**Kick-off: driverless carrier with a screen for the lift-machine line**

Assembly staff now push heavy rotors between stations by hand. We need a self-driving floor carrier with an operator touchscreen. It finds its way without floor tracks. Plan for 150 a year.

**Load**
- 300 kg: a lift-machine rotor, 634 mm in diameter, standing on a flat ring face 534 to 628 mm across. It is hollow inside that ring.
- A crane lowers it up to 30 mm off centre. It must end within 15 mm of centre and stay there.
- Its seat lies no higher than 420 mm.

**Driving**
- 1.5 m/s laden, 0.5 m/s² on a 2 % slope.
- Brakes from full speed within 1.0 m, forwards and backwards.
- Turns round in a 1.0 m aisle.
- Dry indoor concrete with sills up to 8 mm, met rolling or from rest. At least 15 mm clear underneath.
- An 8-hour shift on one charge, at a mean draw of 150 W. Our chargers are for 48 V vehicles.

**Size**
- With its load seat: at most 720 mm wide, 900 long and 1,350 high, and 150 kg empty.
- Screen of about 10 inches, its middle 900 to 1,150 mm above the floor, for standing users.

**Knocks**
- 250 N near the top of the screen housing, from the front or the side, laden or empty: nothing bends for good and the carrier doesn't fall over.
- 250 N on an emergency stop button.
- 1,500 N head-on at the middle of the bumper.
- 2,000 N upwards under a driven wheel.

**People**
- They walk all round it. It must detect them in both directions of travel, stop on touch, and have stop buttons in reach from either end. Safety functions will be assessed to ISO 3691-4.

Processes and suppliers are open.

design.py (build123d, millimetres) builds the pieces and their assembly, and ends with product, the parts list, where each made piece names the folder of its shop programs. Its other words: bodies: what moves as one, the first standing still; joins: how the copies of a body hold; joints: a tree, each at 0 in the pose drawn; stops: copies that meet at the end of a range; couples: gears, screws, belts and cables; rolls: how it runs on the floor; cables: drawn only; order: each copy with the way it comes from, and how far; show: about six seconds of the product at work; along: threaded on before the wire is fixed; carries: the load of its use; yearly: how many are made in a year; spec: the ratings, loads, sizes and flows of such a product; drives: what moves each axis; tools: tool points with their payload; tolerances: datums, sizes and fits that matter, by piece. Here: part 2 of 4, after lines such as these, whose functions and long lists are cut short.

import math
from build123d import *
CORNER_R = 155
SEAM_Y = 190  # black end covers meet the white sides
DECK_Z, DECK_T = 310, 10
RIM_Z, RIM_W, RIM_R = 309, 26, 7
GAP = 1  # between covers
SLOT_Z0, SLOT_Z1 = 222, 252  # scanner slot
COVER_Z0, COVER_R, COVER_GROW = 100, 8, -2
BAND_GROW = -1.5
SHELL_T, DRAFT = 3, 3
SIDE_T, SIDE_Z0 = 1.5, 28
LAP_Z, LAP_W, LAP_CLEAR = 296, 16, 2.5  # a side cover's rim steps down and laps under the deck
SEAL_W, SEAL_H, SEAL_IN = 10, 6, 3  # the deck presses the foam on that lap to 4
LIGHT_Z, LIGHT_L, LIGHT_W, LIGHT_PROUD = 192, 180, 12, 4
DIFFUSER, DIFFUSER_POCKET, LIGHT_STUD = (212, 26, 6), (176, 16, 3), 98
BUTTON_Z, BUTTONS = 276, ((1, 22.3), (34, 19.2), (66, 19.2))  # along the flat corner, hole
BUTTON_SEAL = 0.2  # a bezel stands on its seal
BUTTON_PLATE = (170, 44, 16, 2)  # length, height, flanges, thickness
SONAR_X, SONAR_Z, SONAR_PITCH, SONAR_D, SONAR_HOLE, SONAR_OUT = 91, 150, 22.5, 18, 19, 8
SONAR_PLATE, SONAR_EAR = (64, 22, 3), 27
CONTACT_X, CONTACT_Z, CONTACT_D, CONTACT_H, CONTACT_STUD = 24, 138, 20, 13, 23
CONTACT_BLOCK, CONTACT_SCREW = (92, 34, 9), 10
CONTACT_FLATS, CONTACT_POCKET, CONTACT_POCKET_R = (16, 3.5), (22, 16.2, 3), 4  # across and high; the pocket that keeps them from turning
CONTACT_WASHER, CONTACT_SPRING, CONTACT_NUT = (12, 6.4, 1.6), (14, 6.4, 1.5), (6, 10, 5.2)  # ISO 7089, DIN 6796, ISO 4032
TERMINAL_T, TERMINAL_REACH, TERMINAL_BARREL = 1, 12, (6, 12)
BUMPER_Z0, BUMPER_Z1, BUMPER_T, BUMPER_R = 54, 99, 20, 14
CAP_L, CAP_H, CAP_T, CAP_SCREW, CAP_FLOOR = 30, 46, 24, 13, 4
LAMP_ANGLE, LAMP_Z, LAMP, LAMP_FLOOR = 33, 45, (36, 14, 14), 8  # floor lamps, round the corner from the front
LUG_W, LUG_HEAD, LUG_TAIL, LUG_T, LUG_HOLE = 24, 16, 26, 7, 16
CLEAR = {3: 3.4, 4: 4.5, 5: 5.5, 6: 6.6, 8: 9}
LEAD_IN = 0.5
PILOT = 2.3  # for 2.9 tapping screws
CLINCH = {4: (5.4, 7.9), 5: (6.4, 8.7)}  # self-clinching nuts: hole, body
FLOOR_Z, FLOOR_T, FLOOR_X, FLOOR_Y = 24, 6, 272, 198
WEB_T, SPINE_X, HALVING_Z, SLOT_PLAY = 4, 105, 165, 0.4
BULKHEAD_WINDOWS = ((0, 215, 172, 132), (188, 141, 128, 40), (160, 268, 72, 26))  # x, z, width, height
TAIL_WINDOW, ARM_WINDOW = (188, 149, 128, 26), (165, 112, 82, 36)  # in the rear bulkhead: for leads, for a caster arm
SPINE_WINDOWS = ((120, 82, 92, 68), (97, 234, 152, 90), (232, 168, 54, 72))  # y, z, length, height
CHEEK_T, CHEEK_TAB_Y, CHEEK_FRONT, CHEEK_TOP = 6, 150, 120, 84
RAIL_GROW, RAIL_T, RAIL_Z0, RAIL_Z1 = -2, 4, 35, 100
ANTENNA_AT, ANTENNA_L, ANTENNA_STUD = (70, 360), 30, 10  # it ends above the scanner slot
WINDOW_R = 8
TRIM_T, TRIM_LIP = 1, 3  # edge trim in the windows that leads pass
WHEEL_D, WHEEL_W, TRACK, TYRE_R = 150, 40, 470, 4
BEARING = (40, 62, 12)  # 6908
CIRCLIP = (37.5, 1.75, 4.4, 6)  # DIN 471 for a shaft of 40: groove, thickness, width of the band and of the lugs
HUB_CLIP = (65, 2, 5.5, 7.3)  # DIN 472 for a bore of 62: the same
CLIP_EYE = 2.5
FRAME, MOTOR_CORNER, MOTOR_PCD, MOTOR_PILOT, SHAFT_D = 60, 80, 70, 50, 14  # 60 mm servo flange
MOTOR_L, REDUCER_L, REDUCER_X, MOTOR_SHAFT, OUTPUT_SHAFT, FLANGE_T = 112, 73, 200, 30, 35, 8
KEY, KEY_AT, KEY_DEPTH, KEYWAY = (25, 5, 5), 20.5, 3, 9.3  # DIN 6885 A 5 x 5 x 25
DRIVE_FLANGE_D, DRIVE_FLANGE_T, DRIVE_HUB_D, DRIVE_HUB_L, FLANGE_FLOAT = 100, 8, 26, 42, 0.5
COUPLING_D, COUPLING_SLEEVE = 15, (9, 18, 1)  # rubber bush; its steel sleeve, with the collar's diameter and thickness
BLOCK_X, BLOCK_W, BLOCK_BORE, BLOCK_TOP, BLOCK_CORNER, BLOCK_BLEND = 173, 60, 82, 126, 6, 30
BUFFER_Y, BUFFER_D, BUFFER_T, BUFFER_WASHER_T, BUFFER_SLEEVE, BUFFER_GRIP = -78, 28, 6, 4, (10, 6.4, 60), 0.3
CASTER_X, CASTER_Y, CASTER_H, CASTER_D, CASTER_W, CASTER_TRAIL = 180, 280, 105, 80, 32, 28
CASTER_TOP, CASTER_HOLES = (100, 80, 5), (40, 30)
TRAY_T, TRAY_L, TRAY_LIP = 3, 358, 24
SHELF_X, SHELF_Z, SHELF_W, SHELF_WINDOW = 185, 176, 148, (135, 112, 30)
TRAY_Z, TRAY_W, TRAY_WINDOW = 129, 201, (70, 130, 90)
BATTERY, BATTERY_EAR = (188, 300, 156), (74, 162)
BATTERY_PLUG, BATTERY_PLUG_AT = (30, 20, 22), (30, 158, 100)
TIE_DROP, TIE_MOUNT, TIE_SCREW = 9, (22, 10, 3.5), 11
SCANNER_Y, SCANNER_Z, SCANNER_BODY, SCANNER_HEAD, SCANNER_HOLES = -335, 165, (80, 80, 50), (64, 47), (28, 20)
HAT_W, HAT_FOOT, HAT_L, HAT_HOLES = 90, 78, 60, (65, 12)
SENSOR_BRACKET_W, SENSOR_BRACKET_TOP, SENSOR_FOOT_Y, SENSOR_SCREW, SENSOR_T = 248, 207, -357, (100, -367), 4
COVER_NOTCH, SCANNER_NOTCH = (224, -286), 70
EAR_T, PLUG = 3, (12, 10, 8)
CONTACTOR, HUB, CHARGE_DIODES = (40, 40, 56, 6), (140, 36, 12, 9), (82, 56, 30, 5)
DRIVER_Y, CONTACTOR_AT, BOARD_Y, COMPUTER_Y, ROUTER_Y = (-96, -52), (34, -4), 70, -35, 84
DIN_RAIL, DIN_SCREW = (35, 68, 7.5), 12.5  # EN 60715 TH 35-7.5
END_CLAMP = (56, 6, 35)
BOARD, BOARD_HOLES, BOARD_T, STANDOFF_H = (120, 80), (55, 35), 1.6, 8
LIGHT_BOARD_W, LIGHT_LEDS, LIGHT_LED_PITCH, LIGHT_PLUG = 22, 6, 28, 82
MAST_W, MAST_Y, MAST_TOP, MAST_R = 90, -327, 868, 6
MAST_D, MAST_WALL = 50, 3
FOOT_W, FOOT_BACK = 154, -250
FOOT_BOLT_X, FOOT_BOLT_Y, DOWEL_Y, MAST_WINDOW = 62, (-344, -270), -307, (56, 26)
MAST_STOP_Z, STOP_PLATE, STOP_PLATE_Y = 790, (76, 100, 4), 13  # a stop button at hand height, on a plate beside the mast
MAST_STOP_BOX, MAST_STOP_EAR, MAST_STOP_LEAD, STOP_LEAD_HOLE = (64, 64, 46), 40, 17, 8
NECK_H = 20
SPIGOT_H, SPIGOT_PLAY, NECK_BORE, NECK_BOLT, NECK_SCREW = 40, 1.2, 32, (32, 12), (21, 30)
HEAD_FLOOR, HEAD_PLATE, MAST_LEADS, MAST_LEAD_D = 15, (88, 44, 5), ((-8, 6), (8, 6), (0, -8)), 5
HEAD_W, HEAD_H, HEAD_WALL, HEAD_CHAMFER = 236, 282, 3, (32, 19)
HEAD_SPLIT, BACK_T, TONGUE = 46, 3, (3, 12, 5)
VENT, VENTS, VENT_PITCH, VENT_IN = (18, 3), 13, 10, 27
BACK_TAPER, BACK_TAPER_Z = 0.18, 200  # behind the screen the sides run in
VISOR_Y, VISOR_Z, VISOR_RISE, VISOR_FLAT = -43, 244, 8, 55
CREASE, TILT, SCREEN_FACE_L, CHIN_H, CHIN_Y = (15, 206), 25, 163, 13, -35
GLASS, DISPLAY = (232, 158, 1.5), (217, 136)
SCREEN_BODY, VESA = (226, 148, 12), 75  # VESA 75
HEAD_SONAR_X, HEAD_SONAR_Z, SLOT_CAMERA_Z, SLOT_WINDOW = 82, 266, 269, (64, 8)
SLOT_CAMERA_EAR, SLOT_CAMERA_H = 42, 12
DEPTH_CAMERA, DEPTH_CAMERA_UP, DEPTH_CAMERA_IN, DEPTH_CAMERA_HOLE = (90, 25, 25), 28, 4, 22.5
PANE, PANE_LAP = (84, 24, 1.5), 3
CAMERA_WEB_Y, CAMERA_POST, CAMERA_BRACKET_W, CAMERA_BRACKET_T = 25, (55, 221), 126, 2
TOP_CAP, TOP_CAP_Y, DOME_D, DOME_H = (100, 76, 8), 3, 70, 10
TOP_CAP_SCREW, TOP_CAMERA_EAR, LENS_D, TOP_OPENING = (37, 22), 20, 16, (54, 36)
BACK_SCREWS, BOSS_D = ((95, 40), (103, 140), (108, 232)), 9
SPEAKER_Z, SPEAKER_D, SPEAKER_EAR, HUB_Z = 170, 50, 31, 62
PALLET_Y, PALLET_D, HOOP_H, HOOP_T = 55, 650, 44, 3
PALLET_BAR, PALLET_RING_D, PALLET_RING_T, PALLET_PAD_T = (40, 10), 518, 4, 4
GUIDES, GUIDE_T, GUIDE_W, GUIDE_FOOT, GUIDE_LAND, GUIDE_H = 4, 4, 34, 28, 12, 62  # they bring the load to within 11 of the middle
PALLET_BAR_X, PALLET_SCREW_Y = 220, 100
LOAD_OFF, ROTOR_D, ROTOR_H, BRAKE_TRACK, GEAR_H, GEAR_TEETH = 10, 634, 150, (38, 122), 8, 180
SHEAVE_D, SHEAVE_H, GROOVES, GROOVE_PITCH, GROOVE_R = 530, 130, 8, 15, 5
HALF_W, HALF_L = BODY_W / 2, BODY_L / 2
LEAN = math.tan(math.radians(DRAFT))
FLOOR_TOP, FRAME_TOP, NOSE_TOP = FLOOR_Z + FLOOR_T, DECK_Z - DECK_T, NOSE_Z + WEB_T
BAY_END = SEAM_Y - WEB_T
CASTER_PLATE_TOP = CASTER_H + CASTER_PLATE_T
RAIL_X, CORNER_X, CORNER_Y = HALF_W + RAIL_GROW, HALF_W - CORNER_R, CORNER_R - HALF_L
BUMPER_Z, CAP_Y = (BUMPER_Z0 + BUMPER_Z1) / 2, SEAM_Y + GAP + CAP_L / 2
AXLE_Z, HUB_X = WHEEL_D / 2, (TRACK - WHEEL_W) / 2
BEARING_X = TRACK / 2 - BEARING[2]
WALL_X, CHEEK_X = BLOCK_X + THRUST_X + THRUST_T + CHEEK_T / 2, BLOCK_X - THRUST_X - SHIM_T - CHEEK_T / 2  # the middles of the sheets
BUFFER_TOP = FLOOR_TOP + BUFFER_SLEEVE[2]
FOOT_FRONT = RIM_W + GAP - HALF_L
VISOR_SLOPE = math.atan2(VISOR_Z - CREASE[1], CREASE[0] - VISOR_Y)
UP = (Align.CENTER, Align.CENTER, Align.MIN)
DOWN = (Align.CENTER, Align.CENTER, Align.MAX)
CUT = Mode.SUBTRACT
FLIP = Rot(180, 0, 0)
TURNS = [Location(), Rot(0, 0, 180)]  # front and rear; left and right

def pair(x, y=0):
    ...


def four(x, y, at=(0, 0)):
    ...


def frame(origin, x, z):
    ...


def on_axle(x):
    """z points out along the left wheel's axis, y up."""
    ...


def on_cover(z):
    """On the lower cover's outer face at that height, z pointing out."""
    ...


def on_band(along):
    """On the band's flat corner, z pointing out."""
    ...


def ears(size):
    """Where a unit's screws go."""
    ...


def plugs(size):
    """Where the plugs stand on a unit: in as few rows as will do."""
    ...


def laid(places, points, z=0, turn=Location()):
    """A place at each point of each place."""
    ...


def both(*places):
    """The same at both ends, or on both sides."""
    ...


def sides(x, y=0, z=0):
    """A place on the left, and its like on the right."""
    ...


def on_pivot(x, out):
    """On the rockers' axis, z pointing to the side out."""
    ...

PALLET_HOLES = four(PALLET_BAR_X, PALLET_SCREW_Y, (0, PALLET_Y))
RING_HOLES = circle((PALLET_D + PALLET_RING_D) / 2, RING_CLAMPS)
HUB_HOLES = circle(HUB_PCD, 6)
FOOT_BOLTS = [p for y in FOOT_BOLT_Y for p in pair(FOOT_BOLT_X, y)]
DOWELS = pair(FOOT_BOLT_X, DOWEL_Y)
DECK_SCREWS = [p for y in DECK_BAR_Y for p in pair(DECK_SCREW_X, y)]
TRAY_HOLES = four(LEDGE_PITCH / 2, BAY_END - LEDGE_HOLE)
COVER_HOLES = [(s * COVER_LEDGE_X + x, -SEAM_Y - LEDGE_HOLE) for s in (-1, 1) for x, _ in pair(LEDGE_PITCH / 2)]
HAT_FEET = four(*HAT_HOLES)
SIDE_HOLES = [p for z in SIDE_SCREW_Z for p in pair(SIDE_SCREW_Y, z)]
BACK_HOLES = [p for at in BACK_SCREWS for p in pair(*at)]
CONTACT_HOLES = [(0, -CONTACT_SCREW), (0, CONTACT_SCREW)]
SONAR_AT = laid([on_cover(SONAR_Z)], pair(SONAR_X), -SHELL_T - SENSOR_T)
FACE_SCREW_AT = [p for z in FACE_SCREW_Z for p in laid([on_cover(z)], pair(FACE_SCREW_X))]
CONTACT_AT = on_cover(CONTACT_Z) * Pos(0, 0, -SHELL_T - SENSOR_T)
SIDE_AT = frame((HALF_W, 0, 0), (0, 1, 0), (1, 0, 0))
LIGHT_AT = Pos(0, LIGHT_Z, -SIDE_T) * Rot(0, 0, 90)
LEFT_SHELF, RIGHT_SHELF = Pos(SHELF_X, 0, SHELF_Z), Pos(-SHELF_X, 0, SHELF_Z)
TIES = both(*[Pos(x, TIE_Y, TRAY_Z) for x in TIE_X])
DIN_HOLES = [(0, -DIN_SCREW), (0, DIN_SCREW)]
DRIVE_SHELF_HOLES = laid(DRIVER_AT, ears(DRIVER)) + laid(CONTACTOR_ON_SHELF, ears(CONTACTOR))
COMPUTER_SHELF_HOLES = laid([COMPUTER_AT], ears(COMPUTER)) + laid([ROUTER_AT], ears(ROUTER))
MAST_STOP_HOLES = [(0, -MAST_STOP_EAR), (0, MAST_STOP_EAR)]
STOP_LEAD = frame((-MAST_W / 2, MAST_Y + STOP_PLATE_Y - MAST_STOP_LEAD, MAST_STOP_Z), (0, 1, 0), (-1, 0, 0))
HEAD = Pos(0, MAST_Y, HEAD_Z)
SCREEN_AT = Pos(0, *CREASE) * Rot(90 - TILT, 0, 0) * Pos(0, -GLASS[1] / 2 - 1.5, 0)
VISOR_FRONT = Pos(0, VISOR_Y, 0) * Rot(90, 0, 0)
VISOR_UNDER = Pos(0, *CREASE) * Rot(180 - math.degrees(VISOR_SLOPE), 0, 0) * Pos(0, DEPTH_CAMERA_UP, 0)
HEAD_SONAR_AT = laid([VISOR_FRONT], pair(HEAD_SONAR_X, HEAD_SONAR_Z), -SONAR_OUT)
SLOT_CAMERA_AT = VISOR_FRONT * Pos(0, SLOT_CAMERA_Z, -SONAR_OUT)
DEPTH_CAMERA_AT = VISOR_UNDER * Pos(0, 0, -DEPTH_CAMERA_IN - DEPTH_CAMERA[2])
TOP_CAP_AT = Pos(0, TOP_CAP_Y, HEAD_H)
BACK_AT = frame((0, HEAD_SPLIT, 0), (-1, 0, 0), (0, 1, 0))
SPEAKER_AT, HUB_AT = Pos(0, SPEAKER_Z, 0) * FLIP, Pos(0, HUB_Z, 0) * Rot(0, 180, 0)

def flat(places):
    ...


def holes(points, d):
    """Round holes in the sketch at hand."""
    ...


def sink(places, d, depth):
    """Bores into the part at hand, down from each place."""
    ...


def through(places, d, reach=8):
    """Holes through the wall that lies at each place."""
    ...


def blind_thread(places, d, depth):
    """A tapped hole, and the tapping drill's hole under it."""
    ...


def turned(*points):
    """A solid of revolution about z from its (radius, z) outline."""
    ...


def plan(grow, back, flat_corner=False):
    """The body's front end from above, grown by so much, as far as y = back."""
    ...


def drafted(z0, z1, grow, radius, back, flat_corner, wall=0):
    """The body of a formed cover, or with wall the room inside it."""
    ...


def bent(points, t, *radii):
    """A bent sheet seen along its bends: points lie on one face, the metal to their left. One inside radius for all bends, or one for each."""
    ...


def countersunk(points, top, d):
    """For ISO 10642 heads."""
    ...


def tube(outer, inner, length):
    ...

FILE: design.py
def make_bearing_outer():
    """Drawn as one with its balls and seals"""
    bore, out, width = BEARING[0] / 2 + 3.53, BEARING[1] / 2, BEARING[2]
    ring = out - 3.5
    return turned((bore, 0.4), (ring, 0.4), (ring, 0), (out - 0.5, 0), (out, 0.5), (out, width - 0.5), (out - 0.5, width), (ring, width), (ring, width - 0.4), (bore, width - 0.4))


def clip(size, out, gap):
    """out is 1 on a shaft, -1 in a bore. The band doesn't taper toward the lugs"""
    groove, t, band, lug = size
    ring = lambda width: tube(*sorted((groove, groove + 2 * out * width), reverse=True), t)
    mouth, eye_x, eye_r = (Align.CENTER, Align.MIN, Align.MIN), (gap + lug) / 2, (groove + out * lug) / 2
    with BuildPart() as part:
        add(ring(lug))
        Box(gap + 2 * lug, groove, t, align=mouth, mode=Mode.INTERSECT)
        add(ring(band))
        Box(gap, groove, t, align=mouth, mode=CUT)
        through(laid([Location()], pair(eye_x, math.sqrt(eye_r ** 2 - eye_x ** 2))), CLIP_EYE)
    return part.part


def make_circlip():
    return clip(CIRCLIP, 1, 4)


def make_hub_circlip():
    return clip(HUB_CLIP, -1, 14)


def drive_flange_outline():
    """(radius, z) from the outer face inward; z = 0 faces the wheel hub."""
    flange, hub = DRIVE_FLANGE_D / 2, DRIVE_HUB_D / 2
    return [(flange - 0.5, DRIVE_FLANGE_T), (flange, DRIVE_FLANGE_T - 0.5), (flange, 0), (hub, 0), (hub, 0.8 - DRIVE_HUB_L), (hub - 0.8, -DRIVE_HUB_L)]


def make_drive_flange():
    """Only the reducer's shaft centres it. It drives the hub through rubber bushes, which take up the run-out between the two."""
    with BuildPart() as part:
        add(turned(*drive_flange_outline(), (SHAFT_D / 2 + 0.6, -DRIVE_HUB_L), (SHAFT_D / 2, 0.6 - DRIVE_HUB_L), (SHAFT_D / 2, DRIVE_FLANGE_T)))
        with Locations((KEYWAY / 2, 0)):
            Box(KEYWAY, KEY[1], 3 * DRIVE_HUB_L, mode=CUT)
        sink(laid([Location()], HUB_HOLES, DRIVE_FLANGE_T), COUPLING_D, DRIVE_FLANGE_T)
    return part.part


def make_coupling_bush():
    """The rubber, a little larger than its hole."""
    return tube(COUPLING_D + 0.3, COUPLING_SLEEVE[0], DRIVE_FLANGE_T)


def make_coupling_sleeve():
    """The screw clamps it to the hub; its collar keeps the drive flange on."""
    (outside, collar, t), bore, top = COUPLING_SLEEVE, CLEAR[6] / 2, DRIVE_FLANGE_T + FLANGE_FLOAT
    return turned((bore, -FLANGE_FLOAT), (outside / 2, -FLANGE_FLOAT), (outside / 2, top), (collar / 2, top), (collar / 2, top + t), (bore, top + t))


def make_caster_top():
    """z = 0 is the floor; the king pin carries both ball races."""
    under = CASTER_H - CASTER_TOP[2]
    with BuildPart() as part:
        with BuildSketch(Plane.XY.offset(under)):
            RectangleRounded(*CASTER_TOP[:2], 8)
            holes(four(*CASTER_HOLES), CLEAR[8])
        extrude(amount=CASTER_TOP[2])
        add(turned((0, under), (0, under - 16), (20, under - 16), (20, under - 13.1), (10, under - 13.1), (10, under - 5), (32, under - 5), (32, under)))
    return part.part


def make_caster_fork():
    top, axle, inside = CASTER_H - CASTER_TOP[2] - 5, CASTER_D / 2, CASTER_W / 2 + 2
    with BuildPart() as part:
        with BuildSketch(Plane.YZ.offset(inside)) as leg:
            Polygon((-24, top - 4), (-22, top - 20), (CASTER_TRAIL - 10, axle - 14), (CASTER_TRAIL + 14, axle - 14), (CASTER_TRAIL + 14, axle + 10), (24, top - 4), align=None)
            fillet(leg.vertices().group_by(Axis.Y)[0], 10)
        extrude(amount=4, dir=(1, 0, 0))
        mirror(about=Plane.YZ)
        add(Pos(0, 0, top - 8) * tube(68, 20.1, 8))
        with Locations(frame((0, CASTER_TRAIL, axle), (0, 1, 0), (1, 0, 0))):
            Cylinder(6, 2 * inside + 8)
            for z in (-inside - 4, inside):
                with Locations((0, 0, z + (2 if z > 0 else -2) + 2)):
                    Cylinder(9, 8)
    return part.part


def make_caster_wheel():
    with BuildPart() as part:
        Cylinder(CASTER_D / 2, CASTER_W)
        fillet(part.edges().filter_by(GeomType.CIRCLE), 4)
        sink([Pos(0, 0, CASTER_W / 2), FLIP * Pos(0, 0, CASTER_W / 2)], CASTER_D - 22, 3)
        Cylinder(11, CASTER_W + 3.6)
        Hole(6.03)
    return part.part


# ======== Trays and brackets
def tray(width, windows, nuts, thread):
    with BuildPart() as part:
        section = bent([(-width / 2, TRAY_LIP), (-width / 2, 0), (width / 2, 0), (width / 2, TRAY_LIP)], TRAY_T, TRAY_T)
        extrude(Plane.XZ * section, TRAY_L / 2, both=True)
        with BuildSketch(), Locations((0, -windows[0]), (0, windows[0])):
            RectangleRounded(*windows[1:], WINDOW_R)
        extrude(amount=TRAY_T, mode=CUT)
        through(laid([Location()], TRAY_HOLES), CLEAR[5])
        through(laid([Location()], nuts), CLINCH[thread][0])
    return part.part


def make_battery_tray():
    with BuildPart() as part:
        add(tray(TRAY_W, TRAY_WINDOW, four(*BATTERY_EAR), 5))
        through(laid([Location()], flat(laid(TIES, [(TIE_SCREW, 0)]))), 3)
    return part.part


def make_drive_shelf():
    with BuildPart() as part:
        add(tray(SHELF_W, SHELF_WINDOW, flat(DRIVE_SHELF_HOLES), 4))
        through(laid([Pos(0, BOARD_Y)], four(*BOARD_HOLES)), 3)
    return part.part


def make_computer_shelf():
    return tray(SHELF_W, SHELF_WINDOW, flat(COMPUTER_SHELF_HOLES), 4)


def make_scanner_bracket():
    web, under = HAT_W / 2, SCANNER_Z - CASTER_PLATE_TOP - TRAY_T
    with BuildPart() as part:
        section = bent([(-HAT_FOOT, 0), (-web, 0), (-web, under), (web, under), (web, 0), (HAT_FOOT, 0)], TRAY_T, TRAY_T)
        extrude(Plane.XZ * section, HAT_L / 2, both=True)
        through(laid([Location()], HAT_FEET), CLINCH[5][0])
        through(laid([Location()], four(*SCANNER_HOLES), under), CLEAR[5])
    return part.part


def make_sensor_bracket():
    """Its wall leans with the lower cover, which is screwed to it."""
    wall = lambda z: (on_cover(z) * Pos(0, 0, -SHELL_T)).position
    foot = CASTER_H - SENSOR_T
    low, high = wall(foot), wall(SENSOR_BRACKET_TOP)
    with BuildPart() as part:
        section = bent([(high.Y, high.Z), (low.Y + (foot - low.Z) * LEAN, foot), (SENSOR_FOOT_Y, foot)], SENSOR_T, SENSOR_T)
        extrude(Plane.YZ * section, SENSOR_BRACKET_W / 2, both=True)
        through(laid([Location()], pair(*SENSOR_SCREW), CASTER_H), CLEAR[5])
        through(laid(SONAR_AT, pair(SONAR_PITCH / 2)), SONAR_HOLE)
        through(laid(SONAR_AT, pair(SONAR_EAR)), 3)
        through(FACE_SCREW_AT + laid([CONTACT_AT], CONTACT_HOLES), 3)
        through(laid([CONTACT_AT], pair(CONTACT_X)), CONTACT_D + 5)
    return part.part


def make_contact_block():
    with BuildPart() as part:
        with BuildSketch():
            RectangleRounded(*CONTACT_BLOCK[:2], 6)
            holes(pair(CONTACT_X), CLEAR[6])
            holes(CONTACT_HOLES, CLEAR[3])
        extrude(amount=-CONTACT_BLOCK[2])
        with BuildSketch(), Locations(*pair(CONTACT_X)):
            RectangleRounded(*CONTACT_POCKET[:2], CONTACT_POCKET_R)
        extrude(amount=-CONTACT_POCKET[2], mode=CUT)
    return part.part


def make_charge_contact():
    """Two flats under its head sit in the block. The first nut only holds it there; the lead's terminal is clamped between that nut and a second."""
    head, (across, high) = CONTACT_D / 2, CONTACT_FLATS
    with BuildPart() as part:
        add(turned((0, -CONTACT_STUD), (2.3, -CONTACT_STUD), (3, 0.7 - CONTACT_STUD), (3, 0), (head, 0), (head, CONTACT_H - 1), (head - 1, CONTACT_H), (0, CONTACT_H)))
        with Locations((0, -across), (0, across)):
            Box(CONTACT_D, across, high, align=UP, mode=CUT)
    return part.part


def make_contact_terminal():
    """A ring terminal whose barrel is bent up beside the stud."""
    d, length = TERMINAL_BARREL
    with BuildPart() as part:
        with BuildSketch():
            Circle(CONTACT_WASHER[0] / 2)
            SlotCenterPoint((TERMINAL_REACH / 2, 0), (TERMINAL_REACH, 0), d)
            holes([(0, 0)], CONTACT_WASHER[1])
        extrude(amount=TERMINAL_T)
        with Locations((TERMINAL_REACH, 0)):
            Cylinder(d / 2, length, align=UP)
    return part.part


# ======== Covers and deck
def cover_opening():
    """What is routed out of a lower cover's top, for the spines and the scanner."""
    with BuildSketch() as sketch:
        with Locations((0, -SEAM_Y + 20)):
            RectangleRounded(COVER_NOTCH[0], 2 * (-COVER_NOTCH[1] - SEAM_Y + 20), WINDOW_R)
        with Locations((0, (SCANNER_Y + COVER_NOTCH[1]) / 2)):
            SlotCenterToCenter(COVER_NOTCH[1] - SCANNER_Y, SCANNER_NOTCH, rotation=90)
    return sketch.sketch


def make_front_cover():
    with BuildPart() as part:
        add(drafted(COVER_Z0, SLOT_Z0, COVER_GROW, COVER_R, -SEAM_Y - GAP, False))
        add(drafted(COVER_Z0 - 1, SLOT_Z0, COVER_GROW, COVER_R, -SEAM_Y, False, SHELL_T), mode=CUT)
        extrude(Pos(0, 0, SLOT_Z0) * cover_opening(), 2 * SHELL_T, both=True, mode=CUT)
        through(laid([Location()], COVER_HOLES, SLOT_Z0), CLEAR[6])
        through(laid(SONAR_AT, pair(SONAR_PITCH / 2)), SONAR_HOLE + 1)
        through(FACE_SCREW_AT, 3.8)
    return part.part


def make_rear_cover():
    """With holes for the charging contacts"""
    with BuildPart() as part:
        add(make_front_cover())
        through(laid([CONTACT_AT], pair(CONTACT_X)), CONTACT_D + 2)
    return part.part


def band_opening():
    return plan(-RIM_W, 20 - SEAM_Y, True)


def make_band():
    with BuildPart() as part:
        add(drafted(SLOT_Z1, RIM_Z, BAND_GROW, RIM_R, -SEAM_Y - GAP, True))
        add(drafted(SLOT_Z1 - 1, RIM_Z, BAND_GROW, RIM_R, -SEAM_Y, True, SHELL_T), mode=CUT)
        extrude(Pos(0, 0, RIM_Z) * band_opening(), 2 * SHELL_T, both=True, mode=CUT)
        for along, d in BUTTONS:
            through([on_band(along)], d, 5)
    return part.part


def make_button_plate():
    """A channel that the buttons' nuts clamp behind the band; it passes a blow on the stop button to the nose plate"""
    length, height, flange, t = BUTTON_PLATE
    with BuildPart() as part:
        section = bent([(height / 2, -flange), (height / 2, 0), (-height / 2, 0), (-height / 2, -flange)], t, t)
        extrude(Plane.YZ * section, length / 2, both=True)
        for along, d in BUTTONS:
            through([Pos(along, 0)], d + 0.4, t + 1)
    return part.part


def make_band_lug():
    """Glued under the band's rim; its tail reaches under the deck"""
    with BuildPart() as part:
        Box(LUG_HEAD, LUG_W, RIM_Z - SHELL_T - NOSE_TOP, align=(Align.MIN, Align.CENTER, Align.MIN))
        Box(LUG_TAIL, LUG_W, LUG_T, align=(Align.MAX, Align.CENTER, Align.MIN))
        fillet(part.edges().filter_by(Axis.Z).group_by(Axis.X)[0], 4)
        through([Pos(-LUG_HOLE, 0)], 5.2)
    return part.part


def make_side_cover():
    """z = 0 is its outer face, y the height above the floor. What runs into the seam beside the deck stays on the lap, outside the seal, and leaves beyond the bulkheads."""
    with BuildPart() as part:
        section = bent([(LAP_Z, -RIM_W - LAP_W), (LAP_Z, -RIM_W), (RIM_Z, -RIM_W), (RIM_Z, 0), (SIDE_Z0, 0)], SIDE_T, SIDE_T, SIDE_T, RIM_R - SIDE_T)
        extrude(Plane.YZ * section, SEAM_Y, both=True)
        with BuildSketch(), Locations((0, LIGHT_Z)):
            SlotOverall(LIGHT_L + 0.6, LIGHT_W + 0.6, rotation=90)
        extrude(amount=-SIDE_T, mode=CUT)
        through(laid([Location()], SIDE_HOLES), 5.2, 2)
        through(laid([LIGHT_AT], pair(LIGHT_STUD)), 3, 2)
    return part.part


def make_deck_seal():
    """Drawn at its free height"""
    with BuildPart() as part:
        Box(SEAL_W, 2 * SEAM_Y, SEAL_H, align=(Align.MAX, Align.CENTER, Align.MIN))
    return part.part


def make_diffuser():
    with BuildPart() as part:
        with BuildSketch():
            RectangleRounded(*DIFFUSER[:2], 4)
            holes(pair(LIGHT_STUD), CLEAR[4])
        extrude(amount=-DIFFUSER[2])
        with BuildSketch():
            SlotOverall(LIGHT_L, LIGHT_W)
        extrude(amount=SIDE_T + LIGHT_PROUD)
        with BuildSketch(Plane.XY.offset(-DIFFUSER[2])):
            RectangleRounded(*DIFFUSER_POCKET[:2], 4)
        extrude(amount=DIFFUSER_POCKET[2], mode=CUT)
    return part.part


def board(length, width, screws):
    with BuildPart() as part:
        with BuildSketch():
            Rectangle(length, width)
            holes(screws, 3.2)
        extrude(amount=BOARD_T)
    return part.part


def make_light_board():
    return board(DIFFUSER[0], LIGHT_BOARD_W, pair(LIGHT_STUD))


def make_control_board():
    return board(*BOARD, four(*BOARD_HOLES))


def make_deck():
    """It is the roof of the electrics: each of its holes is filled by a screw, and its sides lie on seals."""
    with BuildPart() as part:
        with BuildSketch():
            for turn in TURNS:
                add(turn * plan(-RIM_W - GAP, 0, True))
            with Locations((0, -HALF_L)):
                RectangleRounded(FOOT_W + 2 * GAP, 2 * (HALF_L + FOOT_BACK + GAP), 5, mode=CUT)
            holes(PALLET_HOLES, 8)
        extrude(amount=DECK_T)
        countersunk(DECK_SCREWS, DECK_T, 8)
    return part.part


def make_safety_edge():
    """A hollow rubber profile with a switch strip inside, bent to the rail. It is drawn solid"""
    back, height = -CAP_Y - CAP_L / 2 - 0.5, BUMPER_Z1 - BUMPER_Z0
    with BuildPart() as part:
        extrude(Pos(0, 0, BUMPER_Z0) * plan(RAIL_GROW + BUMPER_T, back), height)
        fillet([e for e in part.edges() if e.center().Y < back - 1 and abs(e.center().Z - BUMPER_Z) > 1], BUMPER_R)
        extrude(plan(RAIL_GROW, -SEAM_Y), SLOT_Z0, mode=CUT)
    return part.part


def make_bumper_cap():
    with BuildPart() as part:
        Box(CAP_L, CAP_H, CAP_T, align=UP)
        fillet(part.edges().group_by(Axis.Z)[-1], 4)
        screws = laid([Location()], [(0, -CAP_SCREW), (0, CAP_SCREW)], CAP_T)
        sink(screws, CLEAR[4], CAP_T)
        sink(screws, 9, CAP_T - CAP_FLOOR)
    return part.part


def make_floor_lamp():
    """Its back follows the rail; the lens looks down."""
    with BuildPart() as part:
        with Locations((0, 0, -2)):
            Box(LAMP[0], LAMP[1], LAMP[2] + 2, align=UP)
        fillet(part.edges().filter_by(Axis.Y).group_by(Axis.Z)[-1], 6)
        with Locations(Pos(0, 0, -CORNER_R - RAIL_GROW) * Rot(90, 0, 0)):
            Cylinder(CORNER_R + RAIL_GROW, 2 * LAMP[1], mode=CUT)
        through([Location()], CLEAR[4], LAMP[2])
        sink([Pos(0, 0, LAMP[2])], 9, LAMP[2] - LAMP_FLOOR)
    return part.part


# ======== Mast and head
def make_mast_foot():
    with BuildPart() as part:
        with BuildSketch():
            with Locations((0, (FOOT_FRONT + FOOT_BACK) / 2)):
                RectangleRounded(FOOT_W, FOOT_BACK - FOOT_FRONT, 4)
            with Locations((0, MAST_Y)):
                RectangleRounded(*MAST_WINDOW, WINDOW_R, mode=CUT)
            holes(DOWELS[:1], 6.05)
            holes(DOWELS[1:], 6.4)  # one dowel locates, the other only clocks
        extrude(amount=DECK_T)
        countersunk(FOOT_BOLTS, DECK_T, 8)
    return part.part


def make_mast():
    with BuildPart() as part:
        with BuildSketch():
            RectangleRounded(MAST_W, MAST_D, MAST_R)
            RectangleRounded(MAST_W - 2 * MAST_WALL, MAST_D - 2 * MAST_WALL, MAST_R - MAST_WALL, mode=CUT)
        extrude(amount=MAST_TOP - DECK_Z)
        through([Pos(x, MAST_D / 2, MAST_TOP - DECK_Z - NECK_SCREW[1]) * Rot(-90, 0, 0) for x, _ in pair(NECK_SCREW[0])], CLEAR[5])
        through([Pos(0, -MAST_Y, -DECK_Z) * STOP_LEAD], STOP_LEAD_HOLE)
    return part.part


def make_stop_plate():
    """One edge is welded to the mast's side; z = 0 is its front, on which the stop button's box stands."""
    with BuildPart() as part:
        with BuildSketch() as sketch:
            Rectangle(*STOP_PLATE[:2])
            fillet(sketch.vertices().group_by(Axis.X)[0], WINDOW_R)
            holes(MAST_STOP_HOLES, 4)
        extrude(amount=-STOP_PLATE[2])
    return part.part


SPIGOT = (MAST_W - 2 * MAST_WALL - SPIGOT_PLAY, MAST_D - 2 * MAST_WALL - SPIGOT_PLAY)
NECK_SHIFT = SPIGOT_PLAY / 2  # the spigot is drawn against the tube's rear wall


def make_neck():
    """Plugs the top of the mast and carries the head; z = 0 lies on the tube."""
    with BuildPart() as part:
        with BuildSketch():
            RectangleRounded(MAST_W, MAST_D, MAST_R)
        extrude(amount=NECK_H)
        with BuildSketch(), Locations((0, NECK_SHIFT)):
            RectangleRounded(*SPIGOT, MAST_R - 1)
        extrude(amount=-SPIGOT_H)
        chamfer(part.edges().group_by(Axis.Z)[0], 2 * LEAD_IN)
        Hole(NECK_BORE / 2)
        through(laid([Location()], four(*NECK_BOLT)), CLEAR[5], SPIGOT_H)
        blind_thread([Pos(x, MAST_D / 2 - MAST_WALL, -NECK_SCREW[1]) * Rot(-90, 0, 0) for x, _ in pair(NECK_SCREW[0])], 5, 11)
    return part.part


def make_head_plate():
    """The neck's bolts go into it, and clamp the head's floor between the two"""
    with BuildPart() as part:
        with BuildSketch():
            RectangleRounded(*HEAD_PLATE[:2], 5)
            holes([(0, 0)], NECK_BORE)
            holes(four(*NECK_BOLT), 5)
        extrude(amount=HEAD_PLATE[2])
    return part.part


def head_outline(wall=0, back=False):
    """The head seen from the front, or its back face."""
    x, (across, up) = HEAD_W / 2, HEAD_CHAMFER
    half = [(x - across, 0), (x, up), (x, HEAD_H)]
    if back:
        slope = BACK_TAPER * math.sin(math.radians(TILT))
        z = (across - slope * BACK_TAPER_Z) / (across / up - slope)
        half[1:2] = [(x - slope * (BACK_TAPER_Z - z), z), (x, BACK_TAPER_Z)]
    with BuildSketch() as sketch:
        Polygon(*half, *[(-x, z) for x, z in half[::-1]], align=None)
        if wall:
            offset(amount=-wall, kind=Kind.INTERSECTION)
        fillet(sketch.vertices(), 1 if wall else 3)
    return sketch.sketch


def head_side(rise, wall):
    """The head seen from the side: visor, screen face and chin. The visor's lower edge rises toward its ends."""
    low = (CREASE[0] - SCREEN_FACE_L * math.sin(math.radians(TILT)), CREASE[1] - SCREEN_FACE_L * math.cos(math.radians(TILT)))
    chin = (low[0], low[1] - CHIN_H)
    back = HEAD_SPLIT + 2 * wall
    with BuildSketch() as sketch:
        Polygon((CHIN_Y, 0), (back, 0), (back, HEAD_H), (VISOR_Y, HEAD_H), (VISOR_Y, VISOR_Z + rise), CREASE, low, chin, align=None)
        if wall:
            offset(amount=-wall, kind=Kind.INTERSECTION)
    return sketch.sketch


def head_body(wall=0):
    x = HEAD_W / 2 + 1
    with BuildPart() as part:
        loft([Plane.YZ.offset(at) * head_side(rise, wall) for at, rise in ((-x, VISOR_RISE), (-VISOR_FLAT, 0), (VISOR_FLAT, 0), (x, VISOR_RISE))], ruled=True)
        extrude(Plane.XZ * head_outline(wall), 100, both=True, mode=Mode.INTERSECT)
        for side in (-1, 1):
            out = Vector(side, BACK_TAPER * math.cos(math.radians(TILT)), -BACK_TAPER * math.sin(math.radians(TILT)))
            split(bisect_by=Plane((side * HEAD_W / 2, HEAD_SPLIT, BACK_TAPER_Z), z_dir=out).offset(-wall), keep=Keep.BOTTOM)
    return part.part


def head():
    """The whole housing; it is printed in two pieces that meet at the crease"""
    inside = HEAD_W - HEAD_WALL
    back = Pos(0, HEAD_SPLIT, 0) * Rot(-90, 0, 0)
    back_bosses = [Pos(x, 0, z) * back for x, z in BACK_HOLES]
    camera_posts = [Pos(x, CAMERA_WEB_Y, CAMERA_POST[1]) * Rot(-90, 0, 0) for x, _ in pair(CAMERA_POST[0])]
    cap_bosses = laid([TOP_CAP_AT], four(*TOP_CAP_SCREW))
    with BuildPart() as part:
        add(head_body())
        add(head_body(HEAD_WALL), mode=CUT)
        # well for the screen, pad for the sensors, solid floor and bosses
        with Locations(SCREEN_AT * Pos(0, 0, -1)):
            Box(inside, SCREEN_BODY[1] + 7, SCREEN_BODY[2] + HEAD_WALL - 1, align=DOWN)
        with Locations(VISOR_FRONT * Pos(0, HEAD_H - 14, -1)):
            Box(inside, 26, SONAR_OUT - 1, align=DOWN)
        with Locations((0, 0, 1)):
            Box(inside, 2 * HEAD_SPLIT, HEAD_FLOOR - 1, align=UP)
        with Locations(*[p * Pos(math.copysign(5, p.position.X), 0) for p in back_bosses]):
            Box(BOSS_D + 10, BOSS_D, 14, align=DOWN)
        with Locations(*camera_posts):
            Cylinder(BOSS_D / 2, 34, align=DOWN)
            with Locations((0, BOSS_D / 2, 0)):
                Box(HEAD_WALL, BOSS_D + 4, 17, align=DOWN)
        with Locations(*[p * Pos(0, 0, -1) for p in cap_bosses]):
            Cylinder(BOSS_D / 2, 5.5, align=DOWN)
        add(head_body(), mode=Mode.INTERSECT)
        # openings
        with Locations(SCREEN_AT):
            Box(SCREEN_BODY[0] + 1, SCREEN_BODY[1] + 1, SCREEN_BODY[2], align=DOWN, mode=CUT)
            with Locations(*[(x, y, -SCREEN_BODY[2]) for x, y in [*pair(VESA), (0, 0)]]):
                Box(50, 100, 2 * HEAD_WALL + 1, mode=CUT)
        through(laid([SCREEN_AT], four(VESA / 2, VESA / 2), -SCREEN_BODY[2]), CLEAR[4], HEAD_WALL + 1)
        sink([p * FLIP for p in laid(HEAD_SONAR_AT, pair(SONAR_PITCH / 2))], SONAR_HOLE, SONAR_OUT + 1)
        extrude(SLOT_CAMERA_AT * rounded(*SLOT_WINDOW, 3), SONAR_OUT + 1, mode=CUT)
        extrude(VISOR_UNDER * rounded(PANE[0] + 0.6, PANE[1] + 0.6, 5), PANE[2], both=True, mode=CUT)
        extrude(VISOR_UNDER * rounded(PANE[0] - 2 * PANE_LAP, PANE[1] - 2 * PANE_LAP, 3), -HEAD_WALL - 0.5, mode=CUT)
        extrude(TOP_CAP_AT * rounded(*TOP_OPENING, 4), -HEAD_WALL, mode=CUT)
        sink([FLIP], NECK_BORE, HEAD_FLOOR)
        sink(laid([FLIP], four(*NECK_BOLT)), 6, HEAD_FLOOR)
        sink([p * FLIP for p in laid(HEAD_SONAR_AT, pair(SONAR_EAR)) + laid([SLOT_CAMERA_AT], pair(SLOT_CAMERA_EAR))], PILOT, SONAR_OUT - 1)
        sink(back_bosses + camera_posts + cap_bosses, PILOT, 10)
    return part.part


def make_head_shell():
    """Holds the screen."""
    with BuildPart() as part:
        add(head())
        split(bisect_by=Plane.XY.offset(CREASE[1]), keep=Keep.BOTTOM)
    return part.part


def make_visor():
    """Holds the sensors. A tongue inside each side wall sets it on the shell"""
    with BuildPart() as part:
        add(head())
        split(bisect_by=Plane.XY.offset(CREASE[1]), keep=Keep.TOP)
        for side in (-1, 1):
            with Locations((side * (HEAD_W / 2 - HEAD_WALL), HEAD_SPLIT - TONGUE[1] / 2, CREASE[1])):
                with Locations((-side * (TONGUE[0] / 2 + 0.6), 0)):
                    Box(TONGUE[0], TONGUE[1], 2 * TONGUE[2])
                Box(2, TONGUE[1], TONGUE[2], align=UP)
    return part.part


def rounded(length, width, radius):
    with BuildSketch() as sketch:
        RectangleRounded(length, width, radius)
    return sketch.sketch

def make_head_back():
    """A plate with a speaker grille and vents; z = 0 lies on the shell"""
    with BuildPart() as part:
        with BuildSketch():
            add(head_outline(back=True))
            holes(BACK_HOLES, CLEAR[3])
            holes(flat(laid([SPEAKER_AT], pair(SPEAKER_EAR))), 3)
            holes(flat(laid([HUB_AT], ears(HUB))), 3)
            for k in range(-3, 4):
                with Locations((0, SPEAKER_Z + 2 * VENT[1] * k)):
                    SlotOverall(2 * round(math.sqrt((SPEAKER_D / 2 - 2) ** 2 - (2 * VENT[1] * k) ** 2)), VENT[1], mode=CUT)
            with Locations((0, HEAD_H - VENT_IN), (0, VENT_IN)), GridLocations(VENT_PITCH, 1, VENTS, 1):
                SlotOverall(*VENT, rotation=90, mode=CUT)
        extrude(amount=BACK_T)
    return part.part


def make_top_cap():
    """A low dome round the ceiling camera's lens."""
    screws = laid([Location()], four(*TOP_CAP_SCREW), TOP_CAP[2])
    with BuildPart() as part:
        extrude(rounded(*TOP_CAP[:2], 20), TOP_CAP[2])
        fillet(part.edges().group_by(Axis.Z)[-1], 3)
        with BuildSketch(Plane.XZ):
            with BuildLine():
                top = TOP_CAP[2] + DOME_H
                dome = TangentArc((LENS_D / 2 + 2, top), (DOME_D / 2, TOP_CAP[2]), tangent=(1, 0))
                Polyline(dome @ 1, (0, TOP_CAP[2]), (0, top), dome @ 0)
            make_face()
        revolve(axis=Axis.Z)
        Hole(LENS_D / 2 + 0.3)
        through(screws, CLEAR[3], TOP_CAP[2])
        sink(screws, 6.5, TOP_CAP[2] - HEAD_WALL)
        sink(laid([FLIP], pair(TOP_CAMERA_EAR)), PILOT, 8)
    return part.part


def make_camera_bracket():
    """Holds the depth camera behind the visor's pane"""
    top = (DEPTH_CAMERA_AT * Pos(0, DEPTH_CAMERA[1] / 2 - 2, 0)).position
    knee = top.Z - (CAMERA_WEB_Y - top.Y) * math.tan(VISOR_SLOPE)
    with BuildPart() as part:
        section = bent([(top.Y, top.Z), (CAMERA_WEB_Y, knee), (CAMERA_WEB_Y, CAMERA_POST[1] - 7)], CAMERA_BRACKET_T, CAMERA_BRACKET_T)
        extrude(Plane.YZ * section, CAMERA_BRACKET_W / 2, both=True)
        through(laid([DEPTH_CAMERA_AT], pair(DEPTH_CAMERA_HOLE)), CLEAR[3], 3)
        through([Pos(x, CAMERA_WEB_Y, CAMERA_POST[1]) * Rot(-90, 0, 0) for x, _ in pair(CAMERA_POST[0])], CLEAR[3], 3)
    return part.part


def make_camera_window():
    with BuildPart() as part:
        extrude(rounded(*PANE[:2], 5), PANE[2])
    return part.part


# ======== Pallet and load
def make_pallet_bar():
    """Lies along the deck's edge, and is screwed to it."""
    with BuildPart() as part:
        with BuildSketch():
            Rectangle(PALLET_BAR[0], PALLET_D)
            with Locations((-PALLET_BAR_X, 0)):
                Circle(PALLET_D / 2, mode=Mode.INTERSECT)
            holes([(0, -PALLET_SCREW_Y), (0, PALLET_SCREW_Y)], CLEAR[8] + 1)
        extrude(amount=PALLET_BAR[1])
    return part.part


def make_pallet_hoop():
    return tube(PALLET_D, PALLET_D - 2 * HOOP_T, HOOP_H)


def make_pallet_ring():
    with BuildPart() as part:
        add(tube(PALLET_D, PALLET_RING_D, PALLET_RING_T))
        through(laid([Location()], RING_HOLES), CLEAR[5])
    return part.part


def make_pallet_guide():
    """Drawn flat: x is the radius, y = 0 lies under the ring. It stands inside the load, which slides down its slope and then can't shift"""
    edge, hoop = PALLET_RING_D / 2, PALLET_D / 2 - HOOP_T
    land = PALLET_RING_T + PALLET_PAD_T + GUIDE_LAND
    with BuildPart() as part:
        with BuildSketch() as sketch:
            Polygon((edge - GUIDE_W, -GUIDE_FOOT), (hoop, -GUIDE_FOOT), (hoop, 0), (edge, 0), (edge, land), (edge - GUIDE_W + WINDOW_R, GUIDE_H), (edge - GUIDE_W, GUIDE_H), align=None)
            fillet([v for v in sketch.vertices() if v.X < edge - 1 or v.Y == land], 3)
        extrude(amount=GUIDE_T)
    return part.part


def make_pallet_pad():
    return tube(PALLET_D - 4, PALLET_RING_D + 4, PALLET_PAD_T)


def make_load_gear():
    root, tip = ROTOR_D / 2 - 10, ROTOR_D / 2 - 3
    teeth = [(r * math.cos(a), r * math.sin(a)) for k in range(GEAR_TEETH) for r, part in ((root, 0), (tip, 0.3), (tip, 0.6)) for a in [2 * math.pi * (k + part) / GEAR_TEETH]]
    with BuildPart() as part:
        with BuildSketch():
            Polygon(*teeth, align=None)
            Circle(root - 40, mode=CUT)
        extrude(amount=GEAR_H)
    return part.part


def make_load_rotor():
    """The brake drum, with the hub that rises through the sheave."""
    r, (low, high), top, hub = ROTOR_D / 2, BRAKE_TRACK, ROTOR_H + SHEAVE_H, SHEAVE_D / 2 - 30
    return turned((r - 22, 0), (r - 3, 0), (r - 3, low), (r, low), (r, high), (r - 3, high), (r - 3, ROTOR_H - 3), (r - 6, ROTOR_H), (hub, ROTOR_H), (hub, top), (SHEAVE_D / 2, top), (SHEAVE_D / 2, top + 3),
                  (hub, top + 3), (hub - 4, top - 12), (hub - 24, top - 12), (hub - 28, top), (150, top), (140, top - 20), (60, top - 20), (60, top - 36), (hub - 16, top - 36), (hub - 16, ROTOR_H - 18), (r - 22, ROTOR_H - 18))


def make_load_sheave():
    with BuildPart() as part:
        with BuildSketch(Plane.XZ):
            with Locations((SHEAVE_D / 2, 0)):
                Rectangle(30, SHEAVE_H, align=(Align.MAX, Align.MIN))
            with Locations((SHEAVE_D / 2, SHEAVE_H / 2)), GridLocations(1, GROOVE_PITCH, 1, GROOVES):
                SlotOverall(3 * GROOVE_R, 2 * GROOVE_R, mode=CUT)
        revolve(axis=Axis.Z)
    return part.part


# ======== Bought electrics
def rail_foot():
    """What is cut from a case to leave a springy hook each side of a DIN rail."""
    x = DIN_RAIL[0] / 2
    with BuildSketch() as sketch:
        Polygon((0, 0), (x + 0.4, 0), (x - 0.6, 2), (x - 0.6, 2.9), (x + 0.1, 2.9), (x + 0.1, 22), (x - 1.5, 22), (x - 1.5, 4), (0, 4), align=None)
        with Locations((x + 1.5, 0)):
            Rectangle(2, 22, align=(Align.MIN, Align.MIN))
        mirror(about=Plane.YZ)
    return Plane.XZ * sketch.sketch


def unit(size, fins=0, rail=False):
    """A unit in a case, with its plugs on top; it stands on two ears, or clips onto a DIN rail."""
    length, width, height, _ = size
    with BuildPart() as part:
        extrude(rounded(length, width, 2), height)
        if rail:
            extrude(rail_foot(), width, both=True, mode=CUT)
        else:
            with BuildSketch():
                RectangleRounded(length + 26, width, 3)
                holes(ears(size), CLEAR[4])
            extrude(amount=EAR_T)
        if fins:
            with Locations((0, -width / 2, height / 2 + EAR_T), (0, width / 2, height / 2 + EAR_T)), GridLocations((length - 16) / (fins - 1), 1, fins, 1):
                Box(4, 8, height, mode=CUT)
        with Locations(*[(x, y, height) for x, y in plugs(size)]):
            Box(*PLUG, align=UP)
    return part.part


def make_din_rail():
    half, high = DIN_RAIL[0] / 2, DIN_RAIL[2] - 1
    with BuildPart() as part:
        section = bent([(-half, high), (-13.5, high), (-13.5, 0), (13.5, 0), (13.5, high), (half, high)], 1, 0.8)
        extrude(Plane.XZ * section, DIN_RAIL[1] / 2, both=True)
        through(laid([Location()], DIN_HOLES), CLEAR[4])
    return part.part


def make_end_clamp():
    """The steel spring inside it, which bites the rail, isn't drawn"""
    with BuildPart() as part:
        Box(*END_CLAMP, align=UP)
        chamfer(part.edges().filter_by(Axis.Y).group_by(Axis.Z)[-1], 8)
        extrude(rail_foot(), END_CLAMP[1], both=True, mode=CUT)
    return part.part


def make_battery():
    with BuildPart() as part:
        extrude(rounded(*BATTERY[:2], 6), BATTERY[2])
        fillet(part.edges().group_by(Axis.Z)[-1], 4)
        with BuildSketch():
            with Locations(*pair(BATTERY_EAR[0])):
                RectangleRounded(26, 2 * BATTERY_EAR[1] + 18, 5)
            holes(four(*BATTERY_EAR), CLEAR[5])
        extrude(amount=5)
        for turn in TURNS:  # power and CAN at the front, charging and the key at the rear
            with Locations(turn * Pos(BATTERY_PLUG_AT[0], -BATTERY_PLUG_AT[1], BATTERY_PLUG_AT[2])):
                Box(*BATTERY_PLUG)
            with Locations(turn * Pos(-BATTERY_PLUG_AT[0], -BATTERY_PLUG_AT[1], BATTERY_PLUG_AT[2])):
                Box(PLUG[0], BATTERY_PLUG[1], PLUG[1])
        with Locations((0, -90, BATTERY[2]), (0, 90, BATTERY[2])):
            Box(100, 30, 40, mode=CUT)  # grips
    return part.part


def make_scanner():
    with BuildPart() as part:
        extrude(rounded(*SCANNER_BODY[:2], 10), SCANNER_BODY[2])
        with Locations((0, 0, SCANNER_BODY[2])):
            Cone(SCANNER_HEAD[0] / 2 - 4, SCANNER_HEAD[0] / 2, SCANNER_HEAD[1] - 8, align=UP)
        with Locations((0, 0, SCANNER_BODY[2] + SCANNER_HEAD[1])):
            Cylinder(SCANNER_HEAD[0] / 2, 8, align=DOWN)
        with Locations(*[Pos(x, SCANNER_BODY[1] / 2, 25) * Rot(-90, 0, 0) for x, _ in pair(15)]):
            Cylinder(7, 10, align=UP)
        sink(laid([FLIP], four(*SCANNER_HOLES)), 5, 10)
    return part.part


def make_sonar():
    """A sender and a receiver on a potted board; z = 0 lies on the back of the wall."""
    with BuildPart() as part:
        with BuildSketch():
            RectangleRounded(*SONAR_PLATE[:2], 3)
            holes(pair(SONAR_EAR), CLEAR[3])
        extrude(amount=-SONAR_PLATE[2])
        Box(40, 18, 11, align=DOWN)
        with Locations(*pair(SONAR_PITCH / 2)):
            Cylinder(SONAR_D / 2, SONAR_OUT, align=UP)
        sink(laid([Location()], pair(SONAR_PITCH / 2), SONAR_OUT), SONAR_D - 7, 3)
    return part.part


def panel_part(barrel, length, *head):
    """Goes through a panel whose outer face is z = 0."""
    return turned((0, -length), (barrel / 2 - 0.6, -length), (barrel / 2, 0.6 - length), (barrel / 2, 0), *head)


def make_stop_button():
    return panel_part(22, 44, (14.5, 0), (14.5, 7), (11, 8), (11, 13), (20, 13), (20, 19), (18, 22), (10, 24), (0, 24.5))


def make_mast_stop_box():
    """z = 0 is its back; the lead leaves it toward the mast."""
    with BuildPart() as part:
        extrude(rounded(*MAST_STOP_BOX[:2], 6), MAST_STOP_BOX[2])
        with BuildSketch():
            RectangleRounded(20, 2 * MAST_STOP_EAR + 12, 4)
            holes(MAST_STOP_HOLES, CLEAR[4])
        extrude(amount=EAR_T)
    return part.part


def make_mast_stop_head():
    return turned((0, 0), (14.5, 0), (14.5, 7), (11, 8), (11, 13), (20, 13), (20, 19), (18, 22), (10, 24), (0, 24.5))


def make_push_button():
    return panel_part(19, 34, (11, 0), (11, 1.5), (10, 2.5), (8, 2.5), (8, 1.5), (7.5, 1.5), (7.5, 3), (0, 3))


def make_key_switch():
    with BuildPart() as part:
        add(panel_part(19, 34, (11, 0), (11, 3), (9, 5), (0, 5)))
        with Locations((0, 0, 5)):
            Box(2, 9, 12, mode=CUT)
    return part.part


def make_charge_socket():
    return panel_part(19, 34, (12, 0), (12, 2), (10, 2), (10, 8), (8, 8), (8, 1), (0, 1))


def nut(d, across, height):
    with BuildPart() as part:
        with BuildSketch():
            RegularPolygon(across / 2, 6, major_radius=False, rotation=30 if d > 10 else 0)
            Circle(d / 2, mode=CUT)
        extrude(amount=height)
    return part.part


def make_screen():
    """The touch monitor's case and cover glass."""
    with BuildPart() as part:
        extrude(rounded(*GLASS[:2], 4), GLASS[2])
        Box(*SCREEN_BODY, align=DOWN)
        Box(*DISPLAY, GLASS[2], align=UP, mode=CUT)
        with Locations((0, -20, -SCREEN_BODY[2])):
            Box(44, 14, 10, align=DOWN)
        sink(laid([FLIP], four(VESA / 2, VESA / 2), SCREEN_BODY[2]), 4, 7)
    return part.part


def make_screen_panel():
    with BuildPart() as part:
        Box(*DISPLAY, GLASS[2], align=UP)
    return part.part


def make_slot_camera():
    with BuildPart() as part:
        with BuildSketch():
            RectangleRounded(2 * SLOT_CAMERA_EAR + 10, SLOT_CAMERA_H, 3)
            holes(pair(SLOT_CAMERA_EAR), CLEAR[3])
        extrude(amount=-SONAR_PLATE[2])
        Box(70, SLOT_CAMERA_H, 9, align=DOWN)
        extrude(rounded(SLOT_WINDOW[0] - 1, SLOT_WINDOW[1] - 1, 2.5), SONAR_OUT - 2)
        sink(laid([Location()], [*pair(24), (0, 0)], SONAR_OUT - 2), 5, 1)
    return part.part


def make_depth_camera():
    with BuildPart() as part:
        extrude(rounded(*DEPTH_CAMERA[:2], 10), DEPTH_CAMERA[2])
        sink(laid([Location()], [*pair(25), (0, 0)], DEPTH_CAMERA[2]), 11, 1)
        sink(laid([FLIP], pair(DEPTH_CAMERA_HOLE)), 3, 6)
    return part.part


def make_ceiling_camera():
    with BuildPart() as part:
        with BuildSketch():
            RectangleRounded(2 * TOP_CAMERA_EAR + 10, 30, 3)
            holes(pair(TOP_CAMERA_EAR), CLEAR[3])
        extrude(amount=-EAR_T)
        Box(30, 30, 12, align=DOWN)
        Cylinder(LENS_D / 2, TOP_CAP[2] + DOME_H, align=UP)
        fillet(part.edges().group_by(Axis.Z)[-1], 3)
    return part.part


def make_speaker():
    with BuildPart() as part:
        with BuildSketch():
            Circle(SPEAKER_D / 2)
            SlotCenterToCenter(2 * SPEAKER_EAR, 10)
            holes(pair(SPEAKER_EAR), CLEAR[3])
        extrude(amount=EAR_T)
        add(turned((0, EAR_T), (SPEAKER_D / 2 - 2, EAR_T), (14, 10), (14, 17), (0, 17)))
    return part.part


def make_antenna():
    return turned((0, -ANTENNA_L), (4, -ANTENNA_L), (5, 2 - ANTENNA_L), (6, -12), (9, -12), (9, 0), (3, 0), (3, ANTENNA_STUD), (0, ANTENNA_STUD))


def make_standoff():
    with BuildPart() as part:
        with BuildSketch():
            RegularPolygon(2.75, 6, major_radius=False)
        extrude(amount=STANDOFF_H)
        Cylinder(1.5, 5, align=DOWN)
        sink([Pos(0, 0, STANDOFF_H)], 3, 6)
    return part.part


def edge_trim(width, height, t):
    """A slotted strip that lines a window in a sheet between z = 0 and t. The butt of its two ends isn't drawn"""
    with BuildPart() as part:
        extrude(Pos(0, 0, -TRIM_T) * rounded(width + 2 * TRIM_LIP, height + 2 * TRIM_LIP, WINDOW_R + TRIM_LIP), t + 2 * TRIM_T)
        with BuildSketch():
            Rectangle(2 * width, 2 * height)
            RectangleRounded(width, height, WINDOW_R, mode=CUT)
        extrude(amount=t, mode=CUT)
        extrude(rounded(width - 2 * TRIM_T, height - 2 * TRIM_T, WINDOW_R - TRIM_T), 2 * t, both=True, mode=CUT)
    return part.part


def make_mast_grommet():
    """Grips the head's three leads, which hang in the mast."""
    with BuildPart() as part:
        Cylinder(NECK_BORE / 2 + TRIM_LIP, 2, align=UP)
        Cylinder(NECK_BORE / 2 + 0.1, HEAD_PLATE[2], align=DOWN)
        through(laid([Location()], MAST_LEADS), MAST_LEAD_D)
    return part.part


def make_mast_stop_grommet():
    """Lines the hole by which the stop button's lead enters the mast."""
    with BuildPart() as part:
        Cylinder(STOP_LEAD_HOLE / 2 + TRIM_LIP, 2, align=UP)
        Cylinder(STOP_LEAD_HOLE / 2 + 0.1, MAST_WALL, align=DOWN)
        through([Location()], 4)
    return part.part


def cable_tie(d):
    """On its mount, which is screwed on under z = 0; the lead runs along y."""
    with BuildPart() as part:
        with BuildSketch():
            with Locations((TIE_SCREW / 2, 0)):
                RectangleRounded(*TIE_MOUNT[:2], 2)
            holes([(TIE_SCREW, 0)], CLEAR[3])
        extrude(amount=-TIE_MOUNT[2])
        Box(d, 4, TIE_DROP - 1, align=DOWN)
        with Locations(Pos(0, 0, -TIE_DROP) * Rot(90, 0, 0)):
            Cylinder(d / 2 + 1.2, 4)
            Cylinder(d / 2, 4, mode=CUT)
    return part.part


# ======== Standard parts
def screw(kind, d, length):
    """The origin lies under the head (on top of a countersunk one), the shank points to -z."""
    r, lead = d / 2, 0.12 * d
    if kind == "cap":  # ISO 4762
        head, high = {3: 5.5, 4: 7, 5: 8.5, 6: 10, 8: 13}[d] / 2, d
        top = [(r, 0), (head, 0), (head, 0.9 * high), (head - 0.1 * high, high)]
    elif kind == "button":  # ISO 7380
        head, high = {3: 5.7, 4: 7.6, 5: 9.5, 6: 10.5}[d] / 2, 0.55 * d
        top = [(r, 0), (head, 0), (head, 0.15 * high), (0.8 * head, 0.65 * high), (0.48 * head, high)]
    elif kind == "countersunk":  # ISO 10642
        high = 0
        top = [(r, -0.62 * d), (1.12 * d, 0)]
    else:  # pan head tapping screw
        high = 2.4
        top = [(r, 0), (2.75, 0), (2.75, 1.4), (1.8, high)]
    with BuildPart() as part:
        add(turned((0, -length), (r - lead, -length), (r, lead - length), *top, (0, high)))
        with BuildSketch(Plane.XY.offset(high)):
            RegularPolygon((0.4 if kind == "cap" else 0.3) * d, 6, major_radius=False)
        extrude(amount=-0.4 * d, mode=CUT)
    return part.part


def pin(d, length):
    with BuildPart() as part:
        Cylinder(d / 2, length, align=UP)
        chamfer(part.edges().filter_by(GeomType.CIRCLE), d / 10)
    return part.part


def clinch_nut(d):
    shank, body = CLINCH[d]
    return turned((d / 2, -0.9), (shank / 2, -0.9), (shank / 2, 0), (body / 2, 0), (body / 2, 2), (d / 2, 2))


# ======== Where the copies go: front before rear
BLOCKS = sides(BLOCK_X)
PIN_ENDS = [on_pivot(out * (WALL_X + CHEEK_T / 2), out) for out in (1, -1)]
MOTOR_AT, STUB_AT, FLANGE_AT = on_axle(REDUCER_X - REDUCER_L), on_axle(REDUCER_X), on_axle(HUB_X + WHEEL_W + FLANGE_FLOAT)
WHEEL_AT = on_axle(HUB_X + WHEEL_W) * FLIP
BEARINGS = both(on_axle(BEARING_X), on_axle(TRACK / 2))
CASTERS = laid([Location()], four(CASTER_X, CASTER_Y))
SCANNERS, HATS = both(Pos(0, SCANNER_Y, SCANNER_Z)), both(Pos(0, SCANNER_Y, CASTER_PLATE_TOP))
BATTERY_AT = Pos(0, 0, TRAY_Z + TRAY_T)
BOARD_AT = LEFT_SHELF * Pos(0, BOARD_Y, TRAY_T + STANDOFF_H)
LIGHT_BOARD_AT = SIDE_AT * LIGHT_AT * Pos(0, 0, -DIFFUSER[2] - BOARD_T)
CAPS = both(*[frame((s * RAIL_X, -CAP_Y, BUMPER_Z), (0, s, 0), (s, 0, 0)) for s in (-1, 1)])
BUTTON_AT = [on_band(along) * Pos(0, 0, BUTTON_SEAL) for along, _ in BUTTONS]
BEHIND_BAND = Pos(0, 0, -BUTTON_SEAL - SHELL_T - BUTTON_PLATE[3]) * FLIP
ON_RAIL = Pos(0, 0, DIN_RAIL[2] - 4)
REAR = TURNS[1]
BUFFERS = sides(BLOCK_X, BUFFER_Y, BUFFER_TOP)
STUDS = [REAR * CONTACT_AT * Pos(x, 0, -CONTACT_BLOCK[2]) * FLIP * turn for (x, _), turn in zip(pair(CONTACT_X), TURNS)]  # behind the block, x toward the middle
TERMINAL_Z = CONTACT_WASHER[2] + CONTACT_NUT[2]
BACK = HEAD * BACK_AT
BULKHEADS, SPINES = both(Plane.XZ.offset(BAY_END).location), both(Plane.YZ.offset(SPINE_X - WEB_T / 2).location)
SHELF_HOLES = [shelf * p for shelf, at in ((LEFT_SHELF, DRIVE_SHELF_HOLES), (RIGHT_SHELF, COMPUTER_SHELF_HOLES)) for p in at]
TRIMS = {  # width and height of the window, thickness of the sheet
    "Centre trim": (*BULKHEAD_WINDOWS[0][2:], WEB_T), "Low trim": (*BULKHEAD_WINDOWS[1][2:], WEB_T), "High trim": (*BULKHEAD_WINDOWS[2][2:], WEB_T), "Tail trim": (*TAIL_WINDOW[2:], WEB_T),
    "Motor trim": (*SPINE_WINDOWS[0][2:], WEB_T), "Battery trim": (*SPINE_WINDOWS[1][2:], WEB_T), "Nose trim": (*SPINE_WINDOWS[2][2:], WEB_T), "Shelf trim": (*SHELF_WINDOW[1:], TRAY_T)}

AT = {
    "Floor plate": [Pos(0, 0, FLOOR_Z)],
    "Bulkhead": BULKHEADS[:1],
    "Rear bulkhead": BULKHEADS[1:],
    "Caster plate": [Pos(0, 0, CASTER_H)],
    "Tail plate": [REAR * Pos(0, 0, CASTER_H)],
    "Spine": SPINES,
